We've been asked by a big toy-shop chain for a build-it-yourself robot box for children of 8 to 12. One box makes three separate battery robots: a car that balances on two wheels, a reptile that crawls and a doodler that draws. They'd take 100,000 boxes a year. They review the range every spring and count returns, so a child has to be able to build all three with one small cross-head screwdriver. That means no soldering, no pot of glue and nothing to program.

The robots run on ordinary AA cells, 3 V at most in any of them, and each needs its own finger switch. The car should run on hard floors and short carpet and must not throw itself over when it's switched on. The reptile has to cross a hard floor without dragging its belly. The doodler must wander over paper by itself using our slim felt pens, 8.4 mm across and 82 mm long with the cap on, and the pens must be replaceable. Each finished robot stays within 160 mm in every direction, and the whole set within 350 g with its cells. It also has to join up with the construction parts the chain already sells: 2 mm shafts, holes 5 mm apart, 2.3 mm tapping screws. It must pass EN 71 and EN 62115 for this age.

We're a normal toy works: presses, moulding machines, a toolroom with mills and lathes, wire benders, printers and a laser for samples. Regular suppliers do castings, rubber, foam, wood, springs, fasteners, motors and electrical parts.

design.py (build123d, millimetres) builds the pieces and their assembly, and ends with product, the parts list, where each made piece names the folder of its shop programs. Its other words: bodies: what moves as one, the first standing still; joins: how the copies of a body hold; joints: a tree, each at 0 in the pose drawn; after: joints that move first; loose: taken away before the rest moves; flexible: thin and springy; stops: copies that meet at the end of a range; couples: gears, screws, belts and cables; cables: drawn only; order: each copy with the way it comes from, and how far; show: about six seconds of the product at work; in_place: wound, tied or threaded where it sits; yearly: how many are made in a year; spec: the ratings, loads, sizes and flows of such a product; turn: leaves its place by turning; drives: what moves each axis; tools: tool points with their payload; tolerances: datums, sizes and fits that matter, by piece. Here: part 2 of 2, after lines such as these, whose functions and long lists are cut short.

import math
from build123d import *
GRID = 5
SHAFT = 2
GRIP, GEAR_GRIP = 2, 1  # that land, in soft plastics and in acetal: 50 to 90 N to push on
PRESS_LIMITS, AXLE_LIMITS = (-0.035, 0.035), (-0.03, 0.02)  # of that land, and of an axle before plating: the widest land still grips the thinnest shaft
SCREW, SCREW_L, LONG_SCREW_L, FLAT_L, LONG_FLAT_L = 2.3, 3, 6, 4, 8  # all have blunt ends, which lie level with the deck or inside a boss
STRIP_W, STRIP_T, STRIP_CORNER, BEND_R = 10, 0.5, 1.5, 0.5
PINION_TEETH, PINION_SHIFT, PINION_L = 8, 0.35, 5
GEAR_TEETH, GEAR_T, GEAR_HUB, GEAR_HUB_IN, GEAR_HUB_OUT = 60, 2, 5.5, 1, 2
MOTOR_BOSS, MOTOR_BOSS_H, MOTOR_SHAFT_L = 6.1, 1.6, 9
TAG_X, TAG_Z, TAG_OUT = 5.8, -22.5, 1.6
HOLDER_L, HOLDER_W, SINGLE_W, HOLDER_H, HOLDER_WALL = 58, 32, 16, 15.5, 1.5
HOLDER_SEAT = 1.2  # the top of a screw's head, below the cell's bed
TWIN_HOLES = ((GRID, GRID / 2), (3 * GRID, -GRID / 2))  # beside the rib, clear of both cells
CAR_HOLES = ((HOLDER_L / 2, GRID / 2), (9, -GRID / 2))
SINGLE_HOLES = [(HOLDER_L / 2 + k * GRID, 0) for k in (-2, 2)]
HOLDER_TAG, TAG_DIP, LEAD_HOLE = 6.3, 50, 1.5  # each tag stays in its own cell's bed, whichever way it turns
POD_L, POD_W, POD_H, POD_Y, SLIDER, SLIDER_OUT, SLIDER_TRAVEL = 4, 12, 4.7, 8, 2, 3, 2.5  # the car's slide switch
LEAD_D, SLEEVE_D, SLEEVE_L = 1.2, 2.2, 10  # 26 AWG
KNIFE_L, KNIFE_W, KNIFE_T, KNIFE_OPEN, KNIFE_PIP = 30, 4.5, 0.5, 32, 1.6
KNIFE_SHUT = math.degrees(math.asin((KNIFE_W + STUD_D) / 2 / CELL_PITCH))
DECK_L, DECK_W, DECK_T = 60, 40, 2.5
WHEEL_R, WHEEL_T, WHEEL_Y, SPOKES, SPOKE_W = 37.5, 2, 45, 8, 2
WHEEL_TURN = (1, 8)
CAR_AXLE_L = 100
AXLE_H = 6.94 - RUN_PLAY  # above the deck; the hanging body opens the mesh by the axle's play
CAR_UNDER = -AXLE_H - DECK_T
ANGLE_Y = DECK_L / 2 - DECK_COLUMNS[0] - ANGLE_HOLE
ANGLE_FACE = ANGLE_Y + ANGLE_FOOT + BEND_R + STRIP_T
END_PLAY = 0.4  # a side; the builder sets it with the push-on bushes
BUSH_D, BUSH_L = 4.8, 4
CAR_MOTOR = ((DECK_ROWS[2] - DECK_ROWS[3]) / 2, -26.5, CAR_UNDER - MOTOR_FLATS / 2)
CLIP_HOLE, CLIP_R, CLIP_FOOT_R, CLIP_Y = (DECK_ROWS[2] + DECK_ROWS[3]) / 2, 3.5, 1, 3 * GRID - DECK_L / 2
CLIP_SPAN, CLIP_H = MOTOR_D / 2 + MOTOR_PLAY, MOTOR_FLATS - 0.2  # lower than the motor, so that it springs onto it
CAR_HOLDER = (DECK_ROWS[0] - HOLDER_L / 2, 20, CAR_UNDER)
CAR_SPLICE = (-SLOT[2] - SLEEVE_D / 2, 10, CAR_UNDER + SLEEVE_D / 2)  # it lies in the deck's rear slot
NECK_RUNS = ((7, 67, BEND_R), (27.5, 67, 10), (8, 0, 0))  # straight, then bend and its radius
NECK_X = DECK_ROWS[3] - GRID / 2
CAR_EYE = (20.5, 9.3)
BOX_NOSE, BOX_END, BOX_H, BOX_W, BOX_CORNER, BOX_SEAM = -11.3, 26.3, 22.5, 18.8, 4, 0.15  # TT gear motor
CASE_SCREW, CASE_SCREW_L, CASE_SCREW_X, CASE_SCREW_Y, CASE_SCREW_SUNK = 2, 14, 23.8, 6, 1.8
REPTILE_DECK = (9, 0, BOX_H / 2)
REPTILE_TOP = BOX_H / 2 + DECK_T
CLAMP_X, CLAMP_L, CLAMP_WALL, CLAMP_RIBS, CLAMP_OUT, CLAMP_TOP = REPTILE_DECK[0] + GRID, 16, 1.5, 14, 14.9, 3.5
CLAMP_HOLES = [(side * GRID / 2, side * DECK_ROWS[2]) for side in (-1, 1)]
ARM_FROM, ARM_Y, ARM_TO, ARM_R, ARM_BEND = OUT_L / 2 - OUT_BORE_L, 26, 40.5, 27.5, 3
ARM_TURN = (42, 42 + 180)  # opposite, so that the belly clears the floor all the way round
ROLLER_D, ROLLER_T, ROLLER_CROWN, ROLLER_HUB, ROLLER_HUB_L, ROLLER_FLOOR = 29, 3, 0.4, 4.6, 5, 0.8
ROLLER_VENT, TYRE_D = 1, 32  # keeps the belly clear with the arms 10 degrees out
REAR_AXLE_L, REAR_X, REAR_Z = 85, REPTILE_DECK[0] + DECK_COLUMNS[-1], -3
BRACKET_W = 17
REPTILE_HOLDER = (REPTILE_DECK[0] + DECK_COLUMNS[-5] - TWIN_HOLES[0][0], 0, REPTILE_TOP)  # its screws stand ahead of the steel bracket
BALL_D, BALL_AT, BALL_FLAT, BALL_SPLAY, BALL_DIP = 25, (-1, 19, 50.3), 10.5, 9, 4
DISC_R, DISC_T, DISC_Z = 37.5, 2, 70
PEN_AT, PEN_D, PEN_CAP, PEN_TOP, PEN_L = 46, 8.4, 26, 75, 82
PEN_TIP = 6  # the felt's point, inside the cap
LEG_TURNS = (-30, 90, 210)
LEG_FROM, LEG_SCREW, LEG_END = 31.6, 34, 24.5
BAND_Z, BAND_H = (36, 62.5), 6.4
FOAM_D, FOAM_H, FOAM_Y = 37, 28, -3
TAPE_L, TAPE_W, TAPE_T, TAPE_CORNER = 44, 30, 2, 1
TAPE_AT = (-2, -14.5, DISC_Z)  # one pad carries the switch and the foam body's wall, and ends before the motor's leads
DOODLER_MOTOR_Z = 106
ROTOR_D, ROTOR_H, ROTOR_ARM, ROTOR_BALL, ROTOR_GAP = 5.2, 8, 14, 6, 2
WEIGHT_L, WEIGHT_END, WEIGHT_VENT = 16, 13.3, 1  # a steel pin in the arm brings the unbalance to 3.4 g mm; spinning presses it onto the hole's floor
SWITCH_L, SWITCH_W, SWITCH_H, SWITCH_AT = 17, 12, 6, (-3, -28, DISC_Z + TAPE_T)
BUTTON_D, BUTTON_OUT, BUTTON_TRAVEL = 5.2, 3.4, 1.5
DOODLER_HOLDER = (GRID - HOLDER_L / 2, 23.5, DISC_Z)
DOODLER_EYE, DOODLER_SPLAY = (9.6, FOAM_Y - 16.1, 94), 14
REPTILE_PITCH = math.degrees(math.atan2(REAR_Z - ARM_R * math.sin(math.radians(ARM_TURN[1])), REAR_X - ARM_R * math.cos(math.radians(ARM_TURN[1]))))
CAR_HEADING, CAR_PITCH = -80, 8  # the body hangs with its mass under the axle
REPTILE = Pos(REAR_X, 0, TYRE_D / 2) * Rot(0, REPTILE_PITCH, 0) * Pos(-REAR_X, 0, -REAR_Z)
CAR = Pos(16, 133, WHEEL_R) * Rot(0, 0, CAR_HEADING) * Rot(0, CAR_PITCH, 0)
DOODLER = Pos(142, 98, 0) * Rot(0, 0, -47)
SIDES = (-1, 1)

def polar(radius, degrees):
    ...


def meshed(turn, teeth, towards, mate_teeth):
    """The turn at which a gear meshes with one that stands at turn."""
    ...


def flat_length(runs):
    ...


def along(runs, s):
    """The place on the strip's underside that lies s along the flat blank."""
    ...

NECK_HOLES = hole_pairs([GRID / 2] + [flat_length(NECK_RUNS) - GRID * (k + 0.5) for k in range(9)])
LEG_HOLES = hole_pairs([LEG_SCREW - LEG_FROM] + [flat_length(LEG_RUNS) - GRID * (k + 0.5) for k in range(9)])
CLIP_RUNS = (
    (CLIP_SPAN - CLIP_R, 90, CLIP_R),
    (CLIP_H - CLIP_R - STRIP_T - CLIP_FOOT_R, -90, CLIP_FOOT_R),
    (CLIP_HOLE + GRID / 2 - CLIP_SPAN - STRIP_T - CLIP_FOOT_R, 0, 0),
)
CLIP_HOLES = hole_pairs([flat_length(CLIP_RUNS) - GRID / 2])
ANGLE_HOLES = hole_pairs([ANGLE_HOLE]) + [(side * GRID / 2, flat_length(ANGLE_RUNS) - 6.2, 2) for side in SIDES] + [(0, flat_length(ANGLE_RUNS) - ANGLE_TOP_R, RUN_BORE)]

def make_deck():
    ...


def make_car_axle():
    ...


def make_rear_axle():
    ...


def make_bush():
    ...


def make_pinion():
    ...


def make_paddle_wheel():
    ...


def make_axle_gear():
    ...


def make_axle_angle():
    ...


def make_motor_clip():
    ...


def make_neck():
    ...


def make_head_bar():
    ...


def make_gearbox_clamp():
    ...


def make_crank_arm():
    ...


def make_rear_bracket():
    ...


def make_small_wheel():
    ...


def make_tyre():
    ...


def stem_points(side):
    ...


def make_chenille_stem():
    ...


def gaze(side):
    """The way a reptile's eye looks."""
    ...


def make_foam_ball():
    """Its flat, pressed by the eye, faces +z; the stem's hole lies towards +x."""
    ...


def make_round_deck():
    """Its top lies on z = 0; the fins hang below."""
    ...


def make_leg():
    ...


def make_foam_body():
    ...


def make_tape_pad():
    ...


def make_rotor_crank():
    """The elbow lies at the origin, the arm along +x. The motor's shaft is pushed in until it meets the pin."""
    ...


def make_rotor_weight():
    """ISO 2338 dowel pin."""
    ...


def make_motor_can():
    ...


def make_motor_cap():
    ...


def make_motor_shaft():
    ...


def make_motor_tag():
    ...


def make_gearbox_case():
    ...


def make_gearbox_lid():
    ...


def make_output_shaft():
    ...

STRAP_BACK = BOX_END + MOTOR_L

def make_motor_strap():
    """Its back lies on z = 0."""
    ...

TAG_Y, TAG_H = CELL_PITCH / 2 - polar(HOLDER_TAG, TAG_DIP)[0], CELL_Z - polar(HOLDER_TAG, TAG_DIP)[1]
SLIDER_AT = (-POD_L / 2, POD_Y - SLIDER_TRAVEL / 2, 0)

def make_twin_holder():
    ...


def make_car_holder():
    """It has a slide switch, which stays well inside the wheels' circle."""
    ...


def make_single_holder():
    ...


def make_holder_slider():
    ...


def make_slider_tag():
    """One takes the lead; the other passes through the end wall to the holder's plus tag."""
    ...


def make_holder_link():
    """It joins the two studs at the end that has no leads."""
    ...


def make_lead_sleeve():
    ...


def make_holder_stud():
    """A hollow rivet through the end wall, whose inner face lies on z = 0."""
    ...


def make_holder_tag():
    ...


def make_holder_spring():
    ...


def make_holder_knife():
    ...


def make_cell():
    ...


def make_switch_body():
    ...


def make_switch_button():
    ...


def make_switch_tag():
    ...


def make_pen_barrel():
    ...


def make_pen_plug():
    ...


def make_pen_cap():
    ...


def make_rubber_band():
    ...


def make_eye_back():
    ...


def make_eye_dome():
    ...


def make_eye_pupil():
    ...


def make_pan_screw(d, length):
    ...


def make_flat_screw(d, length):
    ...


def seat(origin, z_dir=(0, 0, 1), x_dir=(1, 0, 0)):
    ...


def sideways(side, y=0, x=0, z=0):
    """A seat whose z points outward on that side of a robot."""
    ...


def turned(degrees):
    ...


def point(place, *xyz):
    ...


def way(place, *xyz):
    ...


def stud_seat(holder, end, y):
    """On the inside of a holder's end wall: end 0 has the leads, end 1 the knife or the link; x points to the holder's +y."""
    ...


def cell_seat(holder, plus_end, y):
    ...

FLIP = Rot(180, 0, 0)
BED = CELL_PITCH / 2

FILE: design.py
car_deck = CAR * Pos(0, -DECK_L / 2, CAR_UNDER) * turned(90)
car_motor = CAR * seat(CAR_MOTOR, (0, -1, 0), (-1, 0, 0))
car_holder = CAR * seat(CAR_HOLDER, (0, 0, -1))
car_slider = car_holder * Pos(SLIDER_AT)
car_angles = [CAR * turned(turn) * Pos(0, ANGLE_Y, -AXLE_H) for turn in (180, 0)]
car_clip = CAR * Pos(CAR_MOTOR[0], CLIP_Y, CAR_UNDER - CLIP_H - STRIP_T) * turned(90)
car_neck = CAR * Pos(NECK_X, 0, -AXLE_H) * turned(-90)
car_head = car_neck * along(NECK_RUNS, flat_length(NECK_RUNS) - GRID) * Pos(0, 0, STRIP_T)
car_gear = CAR * sideways(-1, ANGLE_FACE + END_PLAY + GEAR_HUB_IN)
PINION_TURN = meshed(0, GEAR_TEETH, math.degrees(math.atan2(CAR_MOTOR[2], CAR_MOTOR[0])), PINION_TEETH)
car_pinion = CAR * sideways(-1, MOTOR_SHAFT_L - PINION_L - CAR_MOTOR[1], CAR_MOTOR[0], CAR_MOTOR[2]) * turned(PINION_TURN)

gearbox = REPTILE * sideways(1)
gear_motor = gearbox * seat((BOX_END, 0, 0), (-1, 0, 0), (0, 1, 0))
reptile_holder = REPTILE * Pos(REPTILE_HOLDER)
reptile_knife = stud_seat(reptile_holder, 1, -BED) * turned(-KNIFE_OPEN)
reptile_bracket = REPTILE * Pos(REAR_X - GRID / 2, 0, BOX_H / 2) * FLIP
reptile_arms = [REPTILE * sideways(side) * turned(-side * turn) for side, turn in zip(SIDES, ARM_TURN)]
reptile_wheels = [arm * Pos(ARM_R, 0, ARM_TO + ROLLER_FLOOR) for arm in reptile_arms]
reptile_wheels += [REPTILE * sideways(side, REAR_AXLE_L / 2 + ROLLER_FLOOR, REAR_X, REAR_Z) for side in SIDES]
reptile_balls = [REPTILE * seat(stem_points(side)[-1], gaze(side), gaze(side).cross(stem_points(side)[-2] - stem_points(side)[-1]).cross(gaze(side))) for side in SIDES]

doodler_motor = DOODLER * Pos(0, FOAM_Y, DOODLER_MOTOR_Z)
doodler_rotor = doodler_motor * Pos(0, 0, ROTOR_GAP + ROTOR_H) * turned(190)
doodler_holder = DOODLER * Pos(DOODLER_HOLDER)
doodler_switch = DOODLER * Pos(SWITCH_AT)
doodler_button = doodler_switch * Pos(0, 0, SWITCH_H) * FLIP
doodler_legs = [DOODLER * turned(turn - 90) * Pos(0, LEG_FROM, DISC_Z) for turn in LEG_TURNS]
doodler_pens = [DOODLER * turned(turn) * Pos(PEN_AT, 0, 0) for turn in LEG_TURNS]

eyes = [  # z looks out, and the pupil has fallen towards x
    *[car_head * seat((side * CAR_EYE[1], CAR_EYE[0], 0), (0, 0, -1), (0, -1, 0)) for side in SIDES],
    *[ball * Pos(0, 0, BALL_FLAT) for ball in reptile_balls],
    *[DOODLER * Pos(side * DOODLER_EYE[0], *DOODLER_EYE[1:]) * turned(side * DOODLER_SPLAY) * seat((0, 0, 0), (0, -1, 0), (0, 0, -1)) for side in SIDES],
]
holders = [car_holder, reptile_holder]  # each has its plus tag on +y
studs = [[stud_seat(holder, end, side * BED) for end in (0, 1) for side in SIDES] for holder in holders]
holder_tags = [[stud_seat(holder, 0, side * BED) * turned(-90 - side * (90 - TAG_DIP)) for side in SIDES] for holder in holders]
springs = [[stud_seat(holder, end, BED if end else -BED) for end in (0, 1)] for holder in holders]
single_studs = [stud_seat(doodler_holder, end, 0) for end in (0, 1)]
cells = [cell_seat(holder, end, -BED if end else BED) for holder in holders for end in (0, 1)]
screws = [
    *[angle * Pos(x, s, STRIP_T) for angle in car_angles for x, s, _ in ANGLE_HOLES[:2]],
    *[car_clip * turned(turn) * along(CLIP_RUNS, s) * Pos(x, 0, 0) * FLIP for turn in (0, 180) for x, s, _ in CLIP_HOLES],
    *[car_neck * Pos(x, s, STRIP_T) for x, s, _ in NECK_HOLES[:2]],
    *[car_neck * along(NECK_RUNS, s) * Pos(x, 0, 0) * FLIP for x, s, _ in NECK_HOLES[2:4]],
    *[reptile_bracket * Pos(-GRID / 2, side * GRID / 2, STRIP_T) for side in SIDES],
]
leg_screws = [leg * Pos(x, s, STRIP_T) for leg in doodler_legs for x, s, _ in LEG_HOLES[:2]]
flat_screws = [holder * Pos(x, y, HOLDER_SEAT) for holder, holes in zip(holders, (CAR_HOLES, TWIN_HOLES)) for x, y in holes]

if __name__ == "__main__":
    deck, wheel, angle, bush = make_deck(), make_paddle_wheel(), make_axle_angle(), make_bush()
    arm, small_wheel, tyre, ball, leg = make_crank_arm(), make_small_wheel(), make_tyre(), make_foam_ball(), make_leg()
    can, cap, shaft, tag = make_motor_can(), make_motor_cap(), make_motor_shaft(), make_motor_tag()
    stud, holder_tag, slider_tag, spring, cell = make_holder_stud(), make_holder_tag(), make_slider_tag(), make_holder_spring(), make_cell()
    barrel, plug, pen_cap, band, switch_tag = make_pen_barrel(), make_pen_plug(), make_pen_cap(), make_rubber_band(), make_switch_tag()
    eye_back, eye_dome, pupil = make_eye_back(), make_eye_dome(), make_eye_pupil()
    screw, long_screw = make_pan_screw(SCREW, SCREW_L), make_pan_screw(SCREW, LONG_SCREW_L)
    case_screw, flat_screw, long_flat_screw = make_pan_screw(CASE_SCREW, CASE_SCREW_L), make_flat_screw(SCREW, FLAT_L), make_flat_screw(SCREW, LONG_FLAT_L)
    assembly = Compound(children=[
        car_deck * deck,  # Car deck-1
        *[place * angle for place in car_angles],  # Axle angle
        car_clip * make_motor_clip(),  # Motor clip-1
        car_neck * make_neck(),  # Neck-1
        car_head * make_head_bar(),  # Head bar-1
        CAR * sideways(1) * make_car_axle(),  # Car axle-1
        car_gear * make_axle_gear(),  # Axle gear-1
        *[CAR * sideways(side, WHEEL_Y) * turned(side * turn) * wheel for side, turn in zip(SIDES, WHEEL_TURN)],  # Paddle wheel
        car_pinion * make_pinion(),  # Pinion-1
        CAR * sideways(1, ANGLE_FACE + END_PLAY) * bush,  # Bush-1
        *[REPTILE * sideways(side, BRACKET_W / 2 + END_PLAY, REAR_X, REAR_Z) * bush for side in SIDES],  # Bush
        REPTILE * Pos(REPTILE_DECK) * deck,  # Reptile deck-1
        gearbox * FLIP * make_gearbox_case(),  # Gearbox case-1
        gearbox * make_gearbox_lid(),  # Gearbox lid-1
        gearbox * turned(-ARM_TURN[0]) * make_output_shaft(),  # Output shaft-1
        gearbox * seat((STRAP_BACK, 0, 0), (-1, 0, 0), (0, 0, 1)) * make_motor_strap(),  # Motor strap-1
        REPTILE * Pos(CLAMP_X, 0, 0) * make_gearbox_clamp(),  # Gearbox clamp-1
        reptile_bracket * make_rear_bracket(),  # Rear bracket-1
        REPTILE * sideways(1, 0, REAR_X, REAR_Z) * make_rear_axle(),  # Rear axle-1
        *[place * arm for place in reptile_arms],  # Crank arm
        *[place * small_wheel for place in reptile_wheels],  # Small wheel
        *[place * tyre for place in reptile_wheels],  # Tyre
        REPTILE * make_chenille_stem(),  # Chenille stem-1
        *[place * ball for place in reptile_balls],  # Foam ball
        DOODLER * Pos(0, 0, DISC_Z) * make_round_deck(),  # Round deck-1
        *[place * leg for place in doodler_legs],  # Leg
        DOODLER * Pos(TAPE_AT) * turned(90) * make_tape_pad(),  # Tape pad-1
        DOODLER * Pos(0, FOAM_Y, DISC_Z + TAPE_T) * make_foam_body(),  # Foam body-1
        doodler_rotor * make_rotor_crank(),  # Rotor crank-1
        doodler_rotor * Pos(WEIGHT_END - WEIGHT_L, 0, 0) * Rot(0, 90, 0) * make_rotor_weight(),  # Rotor weight-1
        doodler_switch * make_switch_body(),  # Switch body-1
        doodler_switch * make_switch_button(),  # Switch button-1
        *[doodler_switch * turned(turn) * switch_tag for turn in (0, 180)],  # Switch tag
        doodler_pens[0] * barrel,  # Blue pen-1
        doodler_pens[1] * barrel,  # Red pen-1
        doodler_pens[2] * barrel,  # Yellow pen-1
        *[place * plug for place in doodler_pens],  # Pen plug
        *[place * pen_cap for place in doodler_pens],  # Pen cap
        doodler_pens[0] * Pos(0, 0, BAND_Z[0]) * band,  # Red band-1
        *[place * Pos(0, 0, z) * band for place in doodler_pens for z in BAND_Z][1:],  # Rubber band
        car_motor * can,  # Motor can-1
        car_motor * cap,  # Motor cap-1
        car_motor * shaft,  # Motor shaft-1
        *[car_motor * Pos(side * TAG_X, 0, 0) * tag for side in SIDES],  # Motor tag
        doodler_motor * can,  # Doodler motor can-1
        doodler_motor * cap,  # Doodler motor cap-1
        doodler_motor * shaft,  # Doodler motor shaft-1
        *[doodler_motor * Pos(side * TAG_X, 0, 0) * tag for side in SIDES],  # Doodler motor tag
        gear_motor * can,  # Gearbox motor can-1
        gear_motor * cap,  # Gearbox motor cap-1
        *[gear_motor * Pos(side * TAG_X, 0, 0) * tag for side in SIDES],  # Gearbox motor tag
        car_holder * make_car_holder(),  # Car holder-1
        *[place * stud for place in studs[0]],  # Car holder stud
        *[place * holder_tag for place in holder_tags[0]],  # Car holder tag
        *[place * spring for place in springs[0]],  # Car holder spring
        stud_seat(car_holder, 1, 0) * make_holder_link(),  # Car holder link-1
        car_slider * make_holder_slider(),  # Switch slider-1
        *[car_holder * Pos(at) * slider_tag for at in ((-POD_L, POD_Y, POD_H / 2), (HOLDER_WALL, TAG_Y, TAG_H))],  # Slider tag
        CAR * seat(CAR_SPLICE, (0, 1, 0)) * make_lead_sleeve(),  # Lead sleeve-1
        reptile_holder * make_twin_holder(),  # Twin holder-1
        *[place * stud for place in studs[1]],  # Holder stud
        *[place * holder_tag for place in holder_tags[1]],  # Holder tag
        *[place * spring for place in springs[1]],  # Holder spring
        reptile_knife * make_holder_knife(),  # Switch knife-1
        doodler_holder * make_single_holder(),  # Single holder-1
        *[place * stud for place in single_studs],  # Single holder stud
        *[place * turned(180) * holder_tag for place in single_studs],  # Single holder tag
        single_studs[1] * spring,  # Single holder spring-1
        *[place * cell for place in cells],  # Cell
        cell_seat(doodler_holder, 0, 0) * cell,  # Doodler cell-1
        *[place * eye_back for place in eyes],  # Eye back
        *[place * eye_dome for place in eyes],  # Eye dome
        *[place * pupil for place in eyes],  # Eye pupil
        *[place * screw for place in screws],  # Screw
        *[place * long_screw for place in leg_screws],  # Leg screw
        *[place * flat_screw for place in flat_screws],  # Flat screw
        *[doodler_holder * Pos(x, y, HOLDER_SEAT) * long_flat_screw for x, y in SINGLE_HOLES],  # Long flat screw
        *[REPTILE * Pos(CLAMP_X + x, y, REPTILE_TOP) * long_screw for x, y in CLAMP_HOLES],  # Clamp screw
        *[gearbox * Pos(CASE_SCREW_X, side * CASE_SCREW_Y, BOX_W / 2 - CASE_SCREW_SUNK) * case_screw for side in SIDES],  # Case screw
    ])


def copies(name, *numbers):
    return [f"{name}-{n}" for n in numbers]


def span(name, first, last):
    return copies(name, *range(first, last + 1))


def put(names, place=Location(), source=(0, 0, 1), travel=30):
    return {"put": names, "from": way(place, *source), "travel": travel}


def hinge(name, on, moves, place, **more):
    """A joint on the z axis of a place; a hinge unless its type is given."""
    return {"name": name, "type": "hinge", "on": on, "moves": moves, "at": point(place, 0, 0, 0), "axis": way(place, 0, 0, 1), **more}


def lead(finish, body, place, *points):
    """A 26 AWG lead through points given on that robot."""
    ways = [(Vector(b) - Vector(a)).normalized() for a, b in zip(points, points[1:])]
    ways = [ways[0], *((a + b).normalized() for a, b in zip(ways, ways[1:])), ways[-1]]
    return {"d": LEAD_D, "finish": finish, "through": [[body, point(place, *p), way(place, *w)] for p, w in zip(points, ways)]}


def made(folder, material, finish):
    return {"folder": folder, "material": material, "finish": finish}


def bought(name, material, finish, grams, **more):
    return {"bought": name, "material": material, "finish": finish, "grams": grams, **more}


def held_to(limits, *places):
    return {"features": [{"at": list(at), "size": list(limits)} for at in places]}


def tapping_thread(d, length, start=0):
    return [{"male": True, "d": d, "pitch": -1, "from": [0, 0, -start], "to": [0, 0, -length]}]


def tapping(head, length, grams):
    thread = tapping_thread(SCREW, length, SCREW / 2 if head == "countersunk" else 0)
    return bought(f"{head} tapping screw {SCREW} x {length}, blunt end", "steel", "nickel", grams, threads=thread)


def motor_parts(prefix, name, cap):
    return {
        f"{prefix} can": bought(name, "steel", "zinc steel", 14.5),
        f"{prefix} cap": bought(name, "nylon", cap, 1.2),
        f"{prefix} shaft": bought(name, "steel", "steel", 0.9),
        f"{prefix} tag": bought(name, "brass", "brass", 0.007),
    }


def holder_parts(prefix, name, stud):
    return {
        f"{prefix} stud": bought(name, "brass", stud, 0.2),
        f"{prefix} tag": bought(name, "brass", "nickel", 0.1),
        f"{prefix} spring": bought(name, "spring steel", "nickel", 0.1, flexible=True),
    }


def motor_unit(prefix):
    return [f"{prefix} {part}-1" for part in ("can", "cap", "shaft")] + span(f"{prefix} tag", 1, 2)


def drive(joint, by, rpm, stall):
    """Speed and stall torque at the joint; a toy motor runs all day at 30 % of its stall torque."""
    return {"joint": joint, "by": by, "rated": round(0.3 * stall, 4), "peak": round(stall, 4), "speed": round(6 * rpm)}


def contacts(prefix, cells):
    return [*span(f"{prefix} stud", 1, 2 * cells), *span(f"{prefix} tag", 1, 2), *span(f"{prefix} spring", 1, cells)]


def standing(unit):
    """A bought unit without its moving part."""
    return [name for name in unit if not name.endswith(("shaft-1", "knife-1", "slider-1"))]


def eye_unit(n):
    return [f"Eye {part}-{n}" for part in ("back", "dome", "pupil")]


def pen_unit(n):
    return [f"{PENS[n - 1]}-1", f"Pen plug-{n}", f"Pen cap-{n}"]


def crawl(steps, step=15):
    """The reptile's crank, travel, nod and tail axle as the lower tip wheel rolls on the floor."""
    poses, travel = [], 0

    def tips(turn):
        return [Vector(REAR_X, REAR_Z) - polar(ARM_R, start + turn) for start in ARM_TURN]

    def pitch(tip):
        return math.degrees(math.atan2(tip.Y, tip.X))

    for turn in range(step, (steps + 1) * step, step):
        before, after = max(zip(tips(turn - step), tips(turn)), key=lambda pair: pitch(pair[1]))
        travel += before.length - after.length + math.radians(step - pitch(after) + pitch(before)) * TYRE_D / 2
        nod = pitch(after) - REPTILE_PITCH
        tail = -round(math.degrees(2 * travel / TYRE_D) + nod)
        poses.append({"reptile crank": -turn, "reptile run.slide": round(travel, 1), "reptile run.turn": round(nod + 0.05, 1), "tail axle": tail})
    return poses


def drive_off(share):
    """The car's wheels gather speed evenly and roll without slip, while the motor's reaction holds its body swung back."""
    roll, swing = round(CAR_ROLL * share**2, 1), -round(CAR_SWING * math.sin(min(4 * share, 1) * math.pi / 2), 1)
    return {"car axle": round(roll - swing, 1), "car run.slide": round(math.radians(roll) * WHEEL_R, 1), "car run.turn": swing}


KNIFE_TRAVEL = round(KNIFE_OPEN - KNIFE_SHUT, 1)
SHOW_STEPS, CAR_ROLL, CAR_SWING = 24, 240, 30
PENS = ("Blue pen", "Red pen", "Yellow pen")
BANDS = ["Red band-1", *span("Rubber band", 1, 5)]
TWIN = "battery holder 2 x AA with knife switch and 0.5 A resettable fuse, 58 x 32 x 15.5, 3 V, 2 A"
CAR_TWIN = "battery holder 2 x AA with slide switch and 0.5 A resettable fuse, 62 x 32 x 15.5, 3 V, 2 A"
SINGLE = "battery holder 1 x AA with 0.5 A resettable fuse, 58 x 16 x 15.5, 1.5 V, 2 A"
SWITCH = "latching push switch 17 x 12, torch type, 1.5 A"
EYE = "self-adhesive googly eye 18 mm"
PEN = "felt pen 8.4 x 82 with cap"
BAND = "rubber band 25 x 1.4"
DOWNWARD, CAR_NEAR, CAR_FAR = (0, 0, -1), (0, -1, 0), (0, 1, 0)
CAR_RATIO = GEAR_TEETH / PINION_TEETH
CAR_MESH = 0.95  # the share of the torque that the spur stage passes
TT_RPM, TT_STALL = 100, 0.04
SLOW_RPM, SLOW_STALL, FAST_RPM, FAST_STALL = 5000, 0.001, 6000, 0.0017  # N m
SLOW_MOTOR = f"toy motor size 130 with side tags, 3 V, {SLOW_RPM} rpm, 0.25 A stalled"
FAST_MOTOR = f"toy motor size 130 with side tags, 1.5 V, {FAST_RPM} rpm, 0.8 A stalled"
TT = "TT gear motor 1:48, 3-6 V, 200 rpm, shaft on both sides, its ends bored for 2 mm wire"
DRIVES = [
    # 7 mN m at most: the hanging body resists 12, so it cannot be thrown over
    drive("car axle", ["Motor can-1", "Motor shaft-1"], SLOW_RPM / CAR_RATIO, SLOW_STALL * CAR_RATIO * CAR_MESH),
    drive("reptile crank", ["Gearbox case-1", "Output shaft-1"], TT_RPM, TT_STALL),
    drive("doodler rotor", ["Doodler motor can-1", "Doodler motor shaft-1"], FAST_RPM, FAST_STALL),
]
TT_UNIT = ["Gearbox case-1", "Gearbox lid-1", "Output shaft-1", "Motor strap-1", "Gearbox motor can-1", "Gearbox motor cap-1", *span("Gearbox motor tag", 1, 2), *span("Case screw", 1, 2)]
CAR_HOLDER_UNIT = ["Car holder-1", "Car holder link-1", "Switch slider-1", *span("Slider tag", 1, 2), *contacts("Car holder", 2)]
TWIN_HOLDER_UNIT = ["Twin holder-1", "Switch knife-1", *contacts("Holder", 2)]
CAR_BODY, REPTILE_BODY, DOODLER_BODY = "car body", "reptile body", "doodler body"

product = {
    "name": "DIY electric motor robot kit: balance car, reptile and doodler",
    "yearly": 100000,
    "pieces": {
        "Car deck": made("deck", "ABS", "#6fe83c plastic"),
        "Reptile deck": made("deck", "ABS", "#55b4ee plastic"),
        "Axle angle": made("axle_angle", "steel DC01", "nickel"),
        "Motor clip": {**made("motor_clip", "steel C45", "nickel"), "flexible": True},
        "Neck": made("neck", "steel DC01", "nickel"),
        "Head bar": made("head_bar", "ABS", "#ff7a14 plastic"),
        "Car axle": made("car_axle", "bolt steel 23MnB4", "nickel"),
        "Axle gear": made("axle_gear", "acetal (POM)", "#ff7000 plastic"),
        "Paddle wheel": made("paddle_wheel", "PP", "#ffe60a plastic"),
        "Pinion": made("pinion", "PA6", "white plastic"),
        "Bush": made("bush", "HDPE", "#ff7a14 plastic"),
        "Gearbox clamp": made("gearbox_clamp", "ABS", "#55b4ee plastic"),
        "Rear bracket": made("rear_bracket", "steel DC01", "nickel"),
        "Rear axle": made("rear_axle", "bolt steel 23MnB4", "nickel"),
        "Crank arm": made("crank_arm", "mild steel S235", "nickel"),
        "Small wheel": made("small_wheel", "PP", "white plastic"),
        "Tyre": made("tyre", "rubber NR", "black rubber"),
        "Round deck": made("round_deck", "ABS", "#ffd20a plastic"),
        "Leg": made("leg", "steel DC01", "nickel"),
        "Tape pad": made("tape_pad", "foam", "white foam"),
        "Foam body": made("foam_body", "foam", "#62dc46 foam"),
        "Rotor crank": made("rotor_crank", "PP", "white plastic"),
        **motor_parts("Motor", SLOW_MOTOR, "#e07820 plastic"),
        **motor_parts("Doodler motor", FAST_MOTOR, "white plastic"),
        "Rotor weight": {"bought": f"ISO2338 {SHAFT}x{WEIGHT_L}", "finish": "steel"},
        "Gearbox case": bought(TT, "ABS", "#e6dc3c plastic", 5.2),  # each half with its share of the gears
        "Gearbox lid": bought(TT, "ABS", "#e6dc3c plastic", 5.2),
        "Case screw": bought(TT, "steel", "nickel", 0.3, threads=tapping_thread(CASE_SCREW, CASE_SCREW_L)),
        "Output shaft": bought(TT, "nylon", "white plastic", 1),
        "Motor strap": bought(TT, "PC", "clear", 0.4, flexible=True),
        "Gearbox motor can": bought(TT, "steel", "zinc steel", 15.8),
        "Gearbox motor cap": bought(TT, "nylon", "white plastic", 1.2),
        "Gearbox motor tag": bought(TT, "brass", "brass", 0.007),
        "Car holder": bought(CAR_TWIN, "PP", "black plastic", 7.4),
        **holder_parts("Car holder", CAR_TWIN, "brass"),
        "Car holder link": bought(CAR_TWIN, "brass", "nickel", 0.25),
        "Switch slider": bought(CAR_TWIN, "nylon", "black plastic", 0.03),
        "Slider tag": bought(CAR_TWIN, "brass", "nickel", 0.005),
        "Lead sleeve": bought("insulating sleeve 1.2 x 10", "silicone", "black rubber", 0.03),
        "Twin holder": bought(TWIN, "PP", "black plastic", 7),
        **holder_parts("Holder", TWIN, "brass"),
        "Switch knife": bought(TWIN, "steel", "nickel", 0.7),
        "Single holder": bought(SINGLE, "PP", "black plastic", 3.8),
        **holder_parts("Single holder", SINGLE, "nickel"),
        "Cell": {"bought": "CELL AA", "finish": "#4a62b4 paint", "grams": 23},
        "Doodler cell": {"bought": "CELL AA", "finish": "#c8a028 paint", "grams": 23},
        "Switch body": bought(SWITCH, "nylon", "black plastic", 1.3),
        "Switch button": bought(SWITCH, "nylon", "black plastic", 0.15),
        "Switch tag": bought(SWITCH, "brass", "nickel", 0.04),
        "Blue pen": bought(PEN, "PP", "#1e6ee1 plastic", 2.4),
        "Red pen": bought(PEN, "PP", "#d22832 plastic", 2.4),
        "Yellow pen": bought(PEN, "PP", "#e6dc1e plastic", 2.4),
        "Pen plug": bought(PEN, "PP", "white plastic", 0.25),
        "Pen cap": bought(PEN, "PP", "#e8e8f0 plastic", 0.5),
        "Red band": bought(BAND, "rubber", "#d2466e rubber", 0.25),
        "Rubber band": bought(BAND, "rubber", "#dcb428 rubber", 0.25),
        "Chenille stem": bought("chenille stem 5 x 150", "fabric pile on twisted wire", "#0f23b4 felt", 0.5),
        "Foam ball": bought("polystyrene foam ball 25 mm", "foam", "white foam", 0.25),
        "Eye back": bought(EYE, "card", "white plastic", 0.15),
        "Eye dome": bought(EYE, "PET", "clear", 0.08),
        "Eye pupil": bought(EYE, "PET", "black plastic", 0.05),
        "Screw": tapping("pan head", SCREW_L, 0.25),
        "Clamp screw": tapping("pan head", LONG_SCREW_L, 0.32),
        "Leg screw": tapping("pan head", LONG_SCREW_L, 0.32),
        "Flat screw": tapping("countersunk", FLAT_L, 0.15),
        "Long flat screw": tapping("countersunk", LONG_FLAT_L, 0.25),
    },
    "bodies": {
        DOODLER_BODY: ["Round deck-1"],
        CAR_BODY: [
            "Car deck-1", *span("Axle angle", 1, 2), "Motor clip-1", "Neck-1", "Head bar-1", *eye_unit(1), *eye_unit(2),
            *standing(motor_unit("Motor")), *standing(CAR_HOLDER_UNIT), "Lead sleeve-1", *span("Cell", 1, 2), *span("Screw", 1, 12), *span("Flat screw", 1, 2),
        ],
        REPTILE_BODY: [
            "Reptile deck-1", *standing(TT_UNIT), "Gearbox clamp-1", "Rear bracket-1", "Chenille stem-1", *span("Foam ball", 1, 2), *eye_unit(3), *eye_unit(4),
            *standing(TWIN_HOLDER_UNIT), *span("Cell", 3, 4), *span("Screw", 13, 14), *span("Flat screw", 3, 4), *span("Clamp screw", 1, 2),
        ],
        "car wheels": ["Car axle-1", "Axle gear-1", "Bush-1", *span("Paddle wheel", 1, 2)],
        "car rotor": ["Motor shaft-1", "Pinion-1"],
        "car slider": ["Switch slider-1"],
        "reptile crank": ["Output shaft-1", *span("Crank arm", 1, 2), *span("Small wheel", 1, 2), *span("Tyre", 1, 2)],
        "tail wheels": ["Rear axle-1", *span("Bush", 2, 3), *span("Small wheel", 3, 4), *span("Tyre", 3, 4)],
        "reptile knife": ["Switch knife-1"],
        "doodler rotor": ["Doodler motor shaft-1", "Rotor crank-1", "Rotor weight-1"],
        "doodler button": ["Switch button-1"],
        **{f"cap {n}": [f"Pen cap-{n}"] for n in (1, 2, 3)},
    },
    "joins": [
        *[["Car axle-1", name, "press"] for name in ("Axle gear-1", "Bush-1", *span("Paddle wheel", 1, 2))],
        *[["Rear axle-1", name, "press"] for name in (*span("Bush", 2, 3), *span("Small wheel", 3, 4))],
        ["Motor shaft-1", "Pinion-1", "press"],
        *[[name, "Rotor crank-1", "press"] for name in ("Doodler motor shaft-1", "Rotor weight-1")],
        *[[f"Crank arm-{n}", name, "press"] for n in (1, 2) for name in ("Output shaft-1", f"Small wheel-{n}")],
        *[[f"Tyre-{n}", f"Small wheel-{n}", "snap"] for n in range(1, 5)],  # stretched over the rim's crown
        *[[f"Cell-{n}", holder, "snap"] for n, holder in enumerate(["Car holder-1"] * 2 + ["Twin holder-1"] * 2, 1)],
        ["Doodler cell-1", "Single holder-1", "snap"],
        *[[f"Foam ball-{n}", "Chenille stem-1", "press"] for n in (1, 2)],
        # The eyes and the tape pad come with their adhesive.
        *[[f"Eye back-{n + 1}", name, "glue"] for n, name in enumerate(["Head bar-1"] * 2 + span("Foam ball", 1, 2) + ["Foam body-1"] * 2)],
        ["Tape pad-1", "Round deck-1", "glue"],
        ["Foam body-1", "Tape pad-1", "glue"],
        ["Switch body-1", "Tape pad-1", "glue"],
        ["Doodler motor can-1", "Foam body-1", "press"],
        *[[band, name, "tie"] for k, band in enumerate(BANDS) for name in (f"{PENS[k // 2]}-1", f"Leg-{k // 2 + 1}")],
    ],
    "joints": [
        {
            "name": "reptile run", "type": "turn-slide", "on": DOODLER_BODY, "moves": REPTILE_BODY, "loose": True,
            "at": point(REPTILE, REAR_X, 0, REAR_Z), "axis": [-1, 0, 0], "about": [0, 1, 0], "range": {"slide": [0, 220], "turn": [-15.9, 42]},  # from belly to tail on the floor
        },
        {
            "name": "car run", "type": "turn-slide", "on": DOODLER_BODY, "moves": CAR_BODY, "loose": True,
            "after": {"reptile run.slide": 200},
            "at": point(CAR, 0, 0, 0), "axis": way(turned(CAR_HEADING), 1, 0, 0), "about": way(CAR, 0, 1, 0), "range": {"slide": [0, 160], "turn": [-140, 22]},  # from head to holder on the floor
        },
        hinge("car axle", CAR_BODY, "car wheels", CAR * sideways(1)),  # the hard axle runs greased in the angles' plain holes
        hinge("car motor", CAR_BODY, "car rotor", car_motor),
        hinge("car switch", CAR_BODY, "car slider", car_slider * sideways(1), type="slide", range=[0, SLIDER_TRAVEL], holds_by=["Switch slider-1", "Car holder-1"]),
        hinge("reptile crank", REPTILE_BODY, "reptile crank", gearbox),
        hinge("tail axle", REPTILE_BODY, "tail wheels", REPTILE * sideways(1, 0, REAR_X, REAR_Z)),
        hinge("reptile switch", REPTILE_BODY, "reptile knife", reptile_knife, range=[0, KNIFE_TRAVEL], holds_by=["Switch knife-1", "Holder stud-3"]),
        hinge("doodler rotor", DOODLER_BODY, "doodler rotor", doodler_motor),
        hinge("doodler switch", DOODLER_BODY, "doodler button", doodler_button, type="slide", range=[0, BUTTON_TRAVEL], holds_by=["Switch button-1", "Switch body-1"]),
        *[  # the caps are pulled off for drawing
            hinge(
                f"cap {n}", DOODLER_BODY, f"cap {n}", place * Pos(0, 0, PEN_CAP) * FLIP,
                type="slide", range=[0, PEN_CAP - PEN_TIP], comes_out=True, lifted=True, holds_by=[f"Pen cap-{n}", f"{pen}-1"],
            )
            for n, (pen, place) in enumerate(zip(PENS, doodler_pens), 1)
        ],
    ],
    "stops": [
        *[{"joint": "car switch", "at": end, "between": ["Switch slider-1", "Car holder-1"]} for end in (0, SLIDER_TRAVEL)],
        {"joint": "reptile switch", "at": 0, "between": ["Switch knife-1", "Twin holder-1"]},
        {"joint": "reptile switch", "at": KNIFE_TRAVEL, "between": ["Switch knife-1", "Holder stud-4"]},
    ],
    "couples": [{"follows": "car motor", "drive": "car axle", "ratio": CAR_RATIO, "between": ["Pinion-1", "Axle gear-1"]}],
    "drives": DRIVES,
    "tools": [{"on": f"Small wheel-{n}", "at": point(reptile_wheels[n - 1], 0, 0, 0), "payload_kg": 0} for n in (1, 2)],  # the arms carry no load but the nose
    # Electrics: each robot is one loop of 26 AWG lead (good for 2 A), with no board, sensor or brake. Opening its switch stops it.
    # A resettable fuse inside each holder, in series with its cells, carries 0.5 A and trips at 1 A.
    #   Car: 2 x AA in series, 3 V, 0.1 A running and 0.25 A stalled. Plus tag, the holder's slide switch, white lead, sleeved twist, red lead, motor; motor, black lead, minus tag.
    #   Reptile: 2 x AA in series through the holder's knife, 3 V, 0.15 A running and 0.5 A stalled. Plus tag, red lead, gear motor; gear motor, black lead, minus tag.
    #   Doodler: 1 x AA, 1.5 V, 0.3 A running and 0.8 A stalled. Plus tag, red lead, push switch, red lead, motor; motor, black lead, minus tag.
    # Holders come with their leads soldered on. The builder threads each free end through the eye of a motor's or switch's tag and twists it tight.
    "cables": [
        lead(
            "black rubber", CAR_BODY, CAR,
            (-25, 23.45, -13.2), (-27, 23.45, -13.2), (-30, 24, -12), (-31.3, 24.5, -8.5), (-30.5, 23, -4.5), (-29, 19, -1.5), (-27.5, 13, -1),
            (-24.5, 6, -3.5), (-21.5, 1, -10), (-17, 1.5, -20), (-10, 1, -28), (-1.5, -1, -28.5), (3.3, -4, -26),
        ),
        lead(
            "white rubber", CAR_BODY, CAR,
            (-31.6, 12, -11.69), (-33.5, 11, -8.5), (-33, 10.5, -3), (-29, 13, 1), (-21, 18.5, 0.5), (-14, 23, -3), (-9.5, 23, -6),
            (-6.9, 20.3, -7.9), (-6.1, 16.5, -8.24), CAR_SPLICE,
        ),
        lead(
            "red rubber", CAR_BODY, CAR,
            CAR_SPLICE, (-6.1, 3.5, -8.24), (-8, -2, -6), (-15, -9, -3.5), (-24, -21, -4), (-28, -32, -13.5), (-27, -33, -23),
            (-18, -31, -30.5), (-10, -22, -33.5), (-8.3, -10, -30), (-8.3, -4.5, -25.8),
        ),
        lead(
            "red rubber", REPTILE_BODY, REPTILE,
            (43, 3.45, 17.6), (41.3, 3.45, 17.6), (38.3, 4.4, 17.3), (36.2, 7.3, 16.6), (35.5, 12, 15.9), (36.5, 19.5, 15.6), (39, 23.5, 11), (47, 20, 7),
            (55, 11, 7), (57, 1, 7), (56.8, -5, 6.6), (54, -8.4, 6.1), (49.8, -8.8, 5.8),
        ),
        lead(
            "black rubber", REPTILE_BODY, REPTILE,
            (43, -3.45, 17.6), (41.3, -3.45, 17.6), (37.8, -2.5, 16.8), (34.8, 1.5, 15.3), (33.4, 10, 14.6), (35, 20.5, 14.4), (41, 25.5, 7), (58, 18, 5),
            (72, 9, 8), (77, -4, 9), (77, -11, 6), (72, -13.5, 1.5), (60, -12, -1.5), (49.8, -8.8, -5.8),
        ),
        lead(
            "red rubber", DOODLER_BODY, DOODLER,
            (-21.8, 16.6, 78.7), (-21.8, 13.5, 78.4), (-23, 7, 75.5), (-27, -8, 74), (-31, -20, 74.6), (-27, -27, 74), (-16.5, -28, 73),
        ),
        lead(
            "red rubber", DOODLER_BODY, DOODLER,
            (10.5, -28, 73), (21, -23, 75.3), (30, -13, 76.3), (39, -5, 73.5), (41, 0, 64), (32, 2, 56.5), (20, 5, 55.6),
            (9, 9, 58.5), (-1, 10.5, 60.5), (-5, 10, 66), (-5, 10, 72), (-5.8, 6, 82.5),
        ),
        lead(
            "black rubber", DOODLER_BODY, DOODLER,
            (31.8, 16.6, 78.7), (31, 13, 77.4), (28, 10.3, 74.3), (22, 9.5, 71.3), (16, 9, 71), (8.8, 8.5, 71.1), (5, 8, 75), (5.8, 6, 82.5),
        ),
    ],
    "order": [
        {"put": ["Round deck-1"]},
        put(span("Leg", 1, 3)),
        put(span("Leg screw", 1, 6)),
        put(["Single holder-1", *contacts("Single holder", 1)]),
        put(span("Long flat screw", 1, 2)),
        put(["Tape pad-1"]),
        {"group": "doodler head", "steps": [
            {"put": ["Foam body-1"]},
            put(motor_unit("Doodler motor"), source=DOWNWARD, travel=50),  # its two leads are fixed first, while the tags lie open
            {"group": "rotor", "steps": [{"put": ["Rotor crank-1"]}, put(["Rotor weight-1"], doodler_rotor, (-1, 0, 0))]},
            put(["@rotor"]),
        ]},
        put(["@doodler head"]),
        put(["Switch body-1", "Switch button-1", *span("Switch tag", 1, 2)]),  # then both red leads go onto its tags
        *[put(eye_unit(n), eyes[n - 1]) for n in (5, 6)],
        *[put(pen_unit(n), doodler_pens[n - 1], (1, 0, 0)) for n in (1, 2, 3)],
        {"put": BANDS, "in_place": "wound"},
        put(["Doodler cell-1"]),
        {"group": "car", "steps": [
            {"put": ["Car deck-1"]},
            put(span("Axle angle", 1, 2), CAR),
            put(span("Screw", 1, 4), CAR),
            {"group": "car motor", "steps": [{"put": motor_unit("Motor")}, put(["Pinion-1"], car_motor)]},
            put(["@car motor"], CAR, DOWNWARD),
            put(["Motor clip-1"], CAR, DOWNWARD),
            put(span("Screw", 5, 8), CAR, DOWNWARD),
            put(CAR_HOLDER_UNIT, CAR, DOWNWARD),
            put(span("Flat screw", 1, 2), CAR, DOWNWARD),
            put(["Lead sleeve-1"], CAR),  # the leads are fixed now, before wheels and cells are in the way
            put(["Neck-1"], CAR),
            put(span("Screw", 9, 10), CAR),
            put(["Head bar-1"], car_head),
            put(span("Screw", 11, 12), car_head, DOWNWARD),
            *[put(eye_unit(n), eyes[n - 1]) for n in (1, 2)],
            put(["Car axle-1"], CAR, CAR_NEAR, 90),
            put(["Axle gear-1"], CAR, CAR_NEAR),
            put(["Bush-1"], CAR, CAR_FAR),
            put(["Paddle wheel-1"], CAR, CAR_NEAR, 15),
            put(["Paddle wheel-2"], CAR, CAR_FAR, 15),
            put(span("Cell", 1, 2), CAR, DOWNWARD),
        ]},
        put(["@car"]),

        {"group": "reptile", "steps": [
            {"put": ["Reptile deck-1"]},
            put(["Rear bracket-1"], REPTILE, DOWNWARD),
            put(span("Screw", 13, 14), REPTILE, DOWNWARD),
            put(TWIN_HOLDER_UNIT, REPTILE),
            put(span("Flat screw", 3, 4), REPTILE),
            put(TT_UNIT, REPTILE, DOWNWARD),  # the holder's leads go onto its tags first
            put(["Gearbox clamp-1"], REPTILE, DOWNWARD),
            put(span("Clamp screw", 1, 2), REPTILE),
            put(["Rear axle-1"], REPTILE, CAR_NEAR, 60),
            *[put([f"Bush-{n}"], REPTILE, (0, side, 0), 40) for n, side in zip((2, 3), SIDES)],
            *[put([f"{name}-{n}"], reptile_wheels[n - 1], travel=10) for n in (3, 4) for name in ("Small wheel", "Tyre")],
            *[  # a wheel goes onto its arm while the outer bend can be backed on the table
                {"group": f"arm {n}", "steps": [{"put": [f"Crank arm-{n}"]}, *[put([f"{name}-{n}"], reptile_wheels[n - 1], travel=10) for name in ("Small wheel", "Tyre")]]}
                for n in (1, 2)
            ],
            *[put([f"@arm {n}"], reptile_arms[n - 1], travel=15) for n in (1, 2)],  # pushed at the inner bend, down to the hole's floor
            {"put": ["Chenille stem-1"], "in_place": "tied"},
            *[put([f"Foam ball-{n}"], REPTILE, stem_points(side)[-1] - stem_points(side)[-2], 15) for n, side in zip((1, 2), SIDES)],
            *[put(eye_unit(n), eyes[n - 1]) for n in (3, 4)],
            put(span("Cell", 3, 4), REPTILE),
        ]},
        put(["@reptile"]),
    ],
    "show": [
        {"move": {"car switch": SLIDER_TRAVEL, "reptile switch": KNIFE_TRAVEL, "doodler switch": BUTTON_TRAVEL}, "seconds": 0.6},
        *[{"move": {**pose, **drive_off(k / SHOW_STEPS), "doodler rotor": 150 * k}, "seconds": 0.225, "steady": True} for k, pose in enumerate(crawl(SHOW_STEPS), 1)],
    ],
    "tolerances": {
        "Pinion": held_to(PRESS_LIMITS, (0, 0, PINION_L - GRIP / 2)),
        "Axle gear": held_to(PRESS_LIMITS, (0, 0, GEAR_T + GEAR_HUB_OUT - GEAR_GRIP / 2)),
        "Paddle wheel": held_to(PRESS_LIMITS, (0, 0, CAR_AXLE_L / 2 - WHEEL_Y - GRIP / 2)),
        "Bush": held_to(PRESS_LIMITS, (0, 0, BUSH_L - GRIP / 2)),
        "Small wheel": held_to(PRESS_LIMITS, (0, 0, -ROLLER_FLOOR - GRIP / 2)),
        "Rotor crank": held_to(PRESS_LIMITS, (0, 0, -SHAFT / 2 - GRIP / 2), (WEIGHT_END - GRIP / 2, 0, 0)),
        "Car axle": held_to(AXLE_LIMITS, (SHAFT / 2, 0, 0)),
        "Rear axle": held_to(AXLE_LIMITS, (SHAFT / 2, 0, 0)),
    },
    "spec": {
        "grams": 300,  # an estimate: three robots with five cells
        "volts": 3,  # car and reptile; the doodler has 1.5
        "loads": [{"joint": each["joint"], "newton_metres": each["peak"]} for each in DRIVES],
    },
}
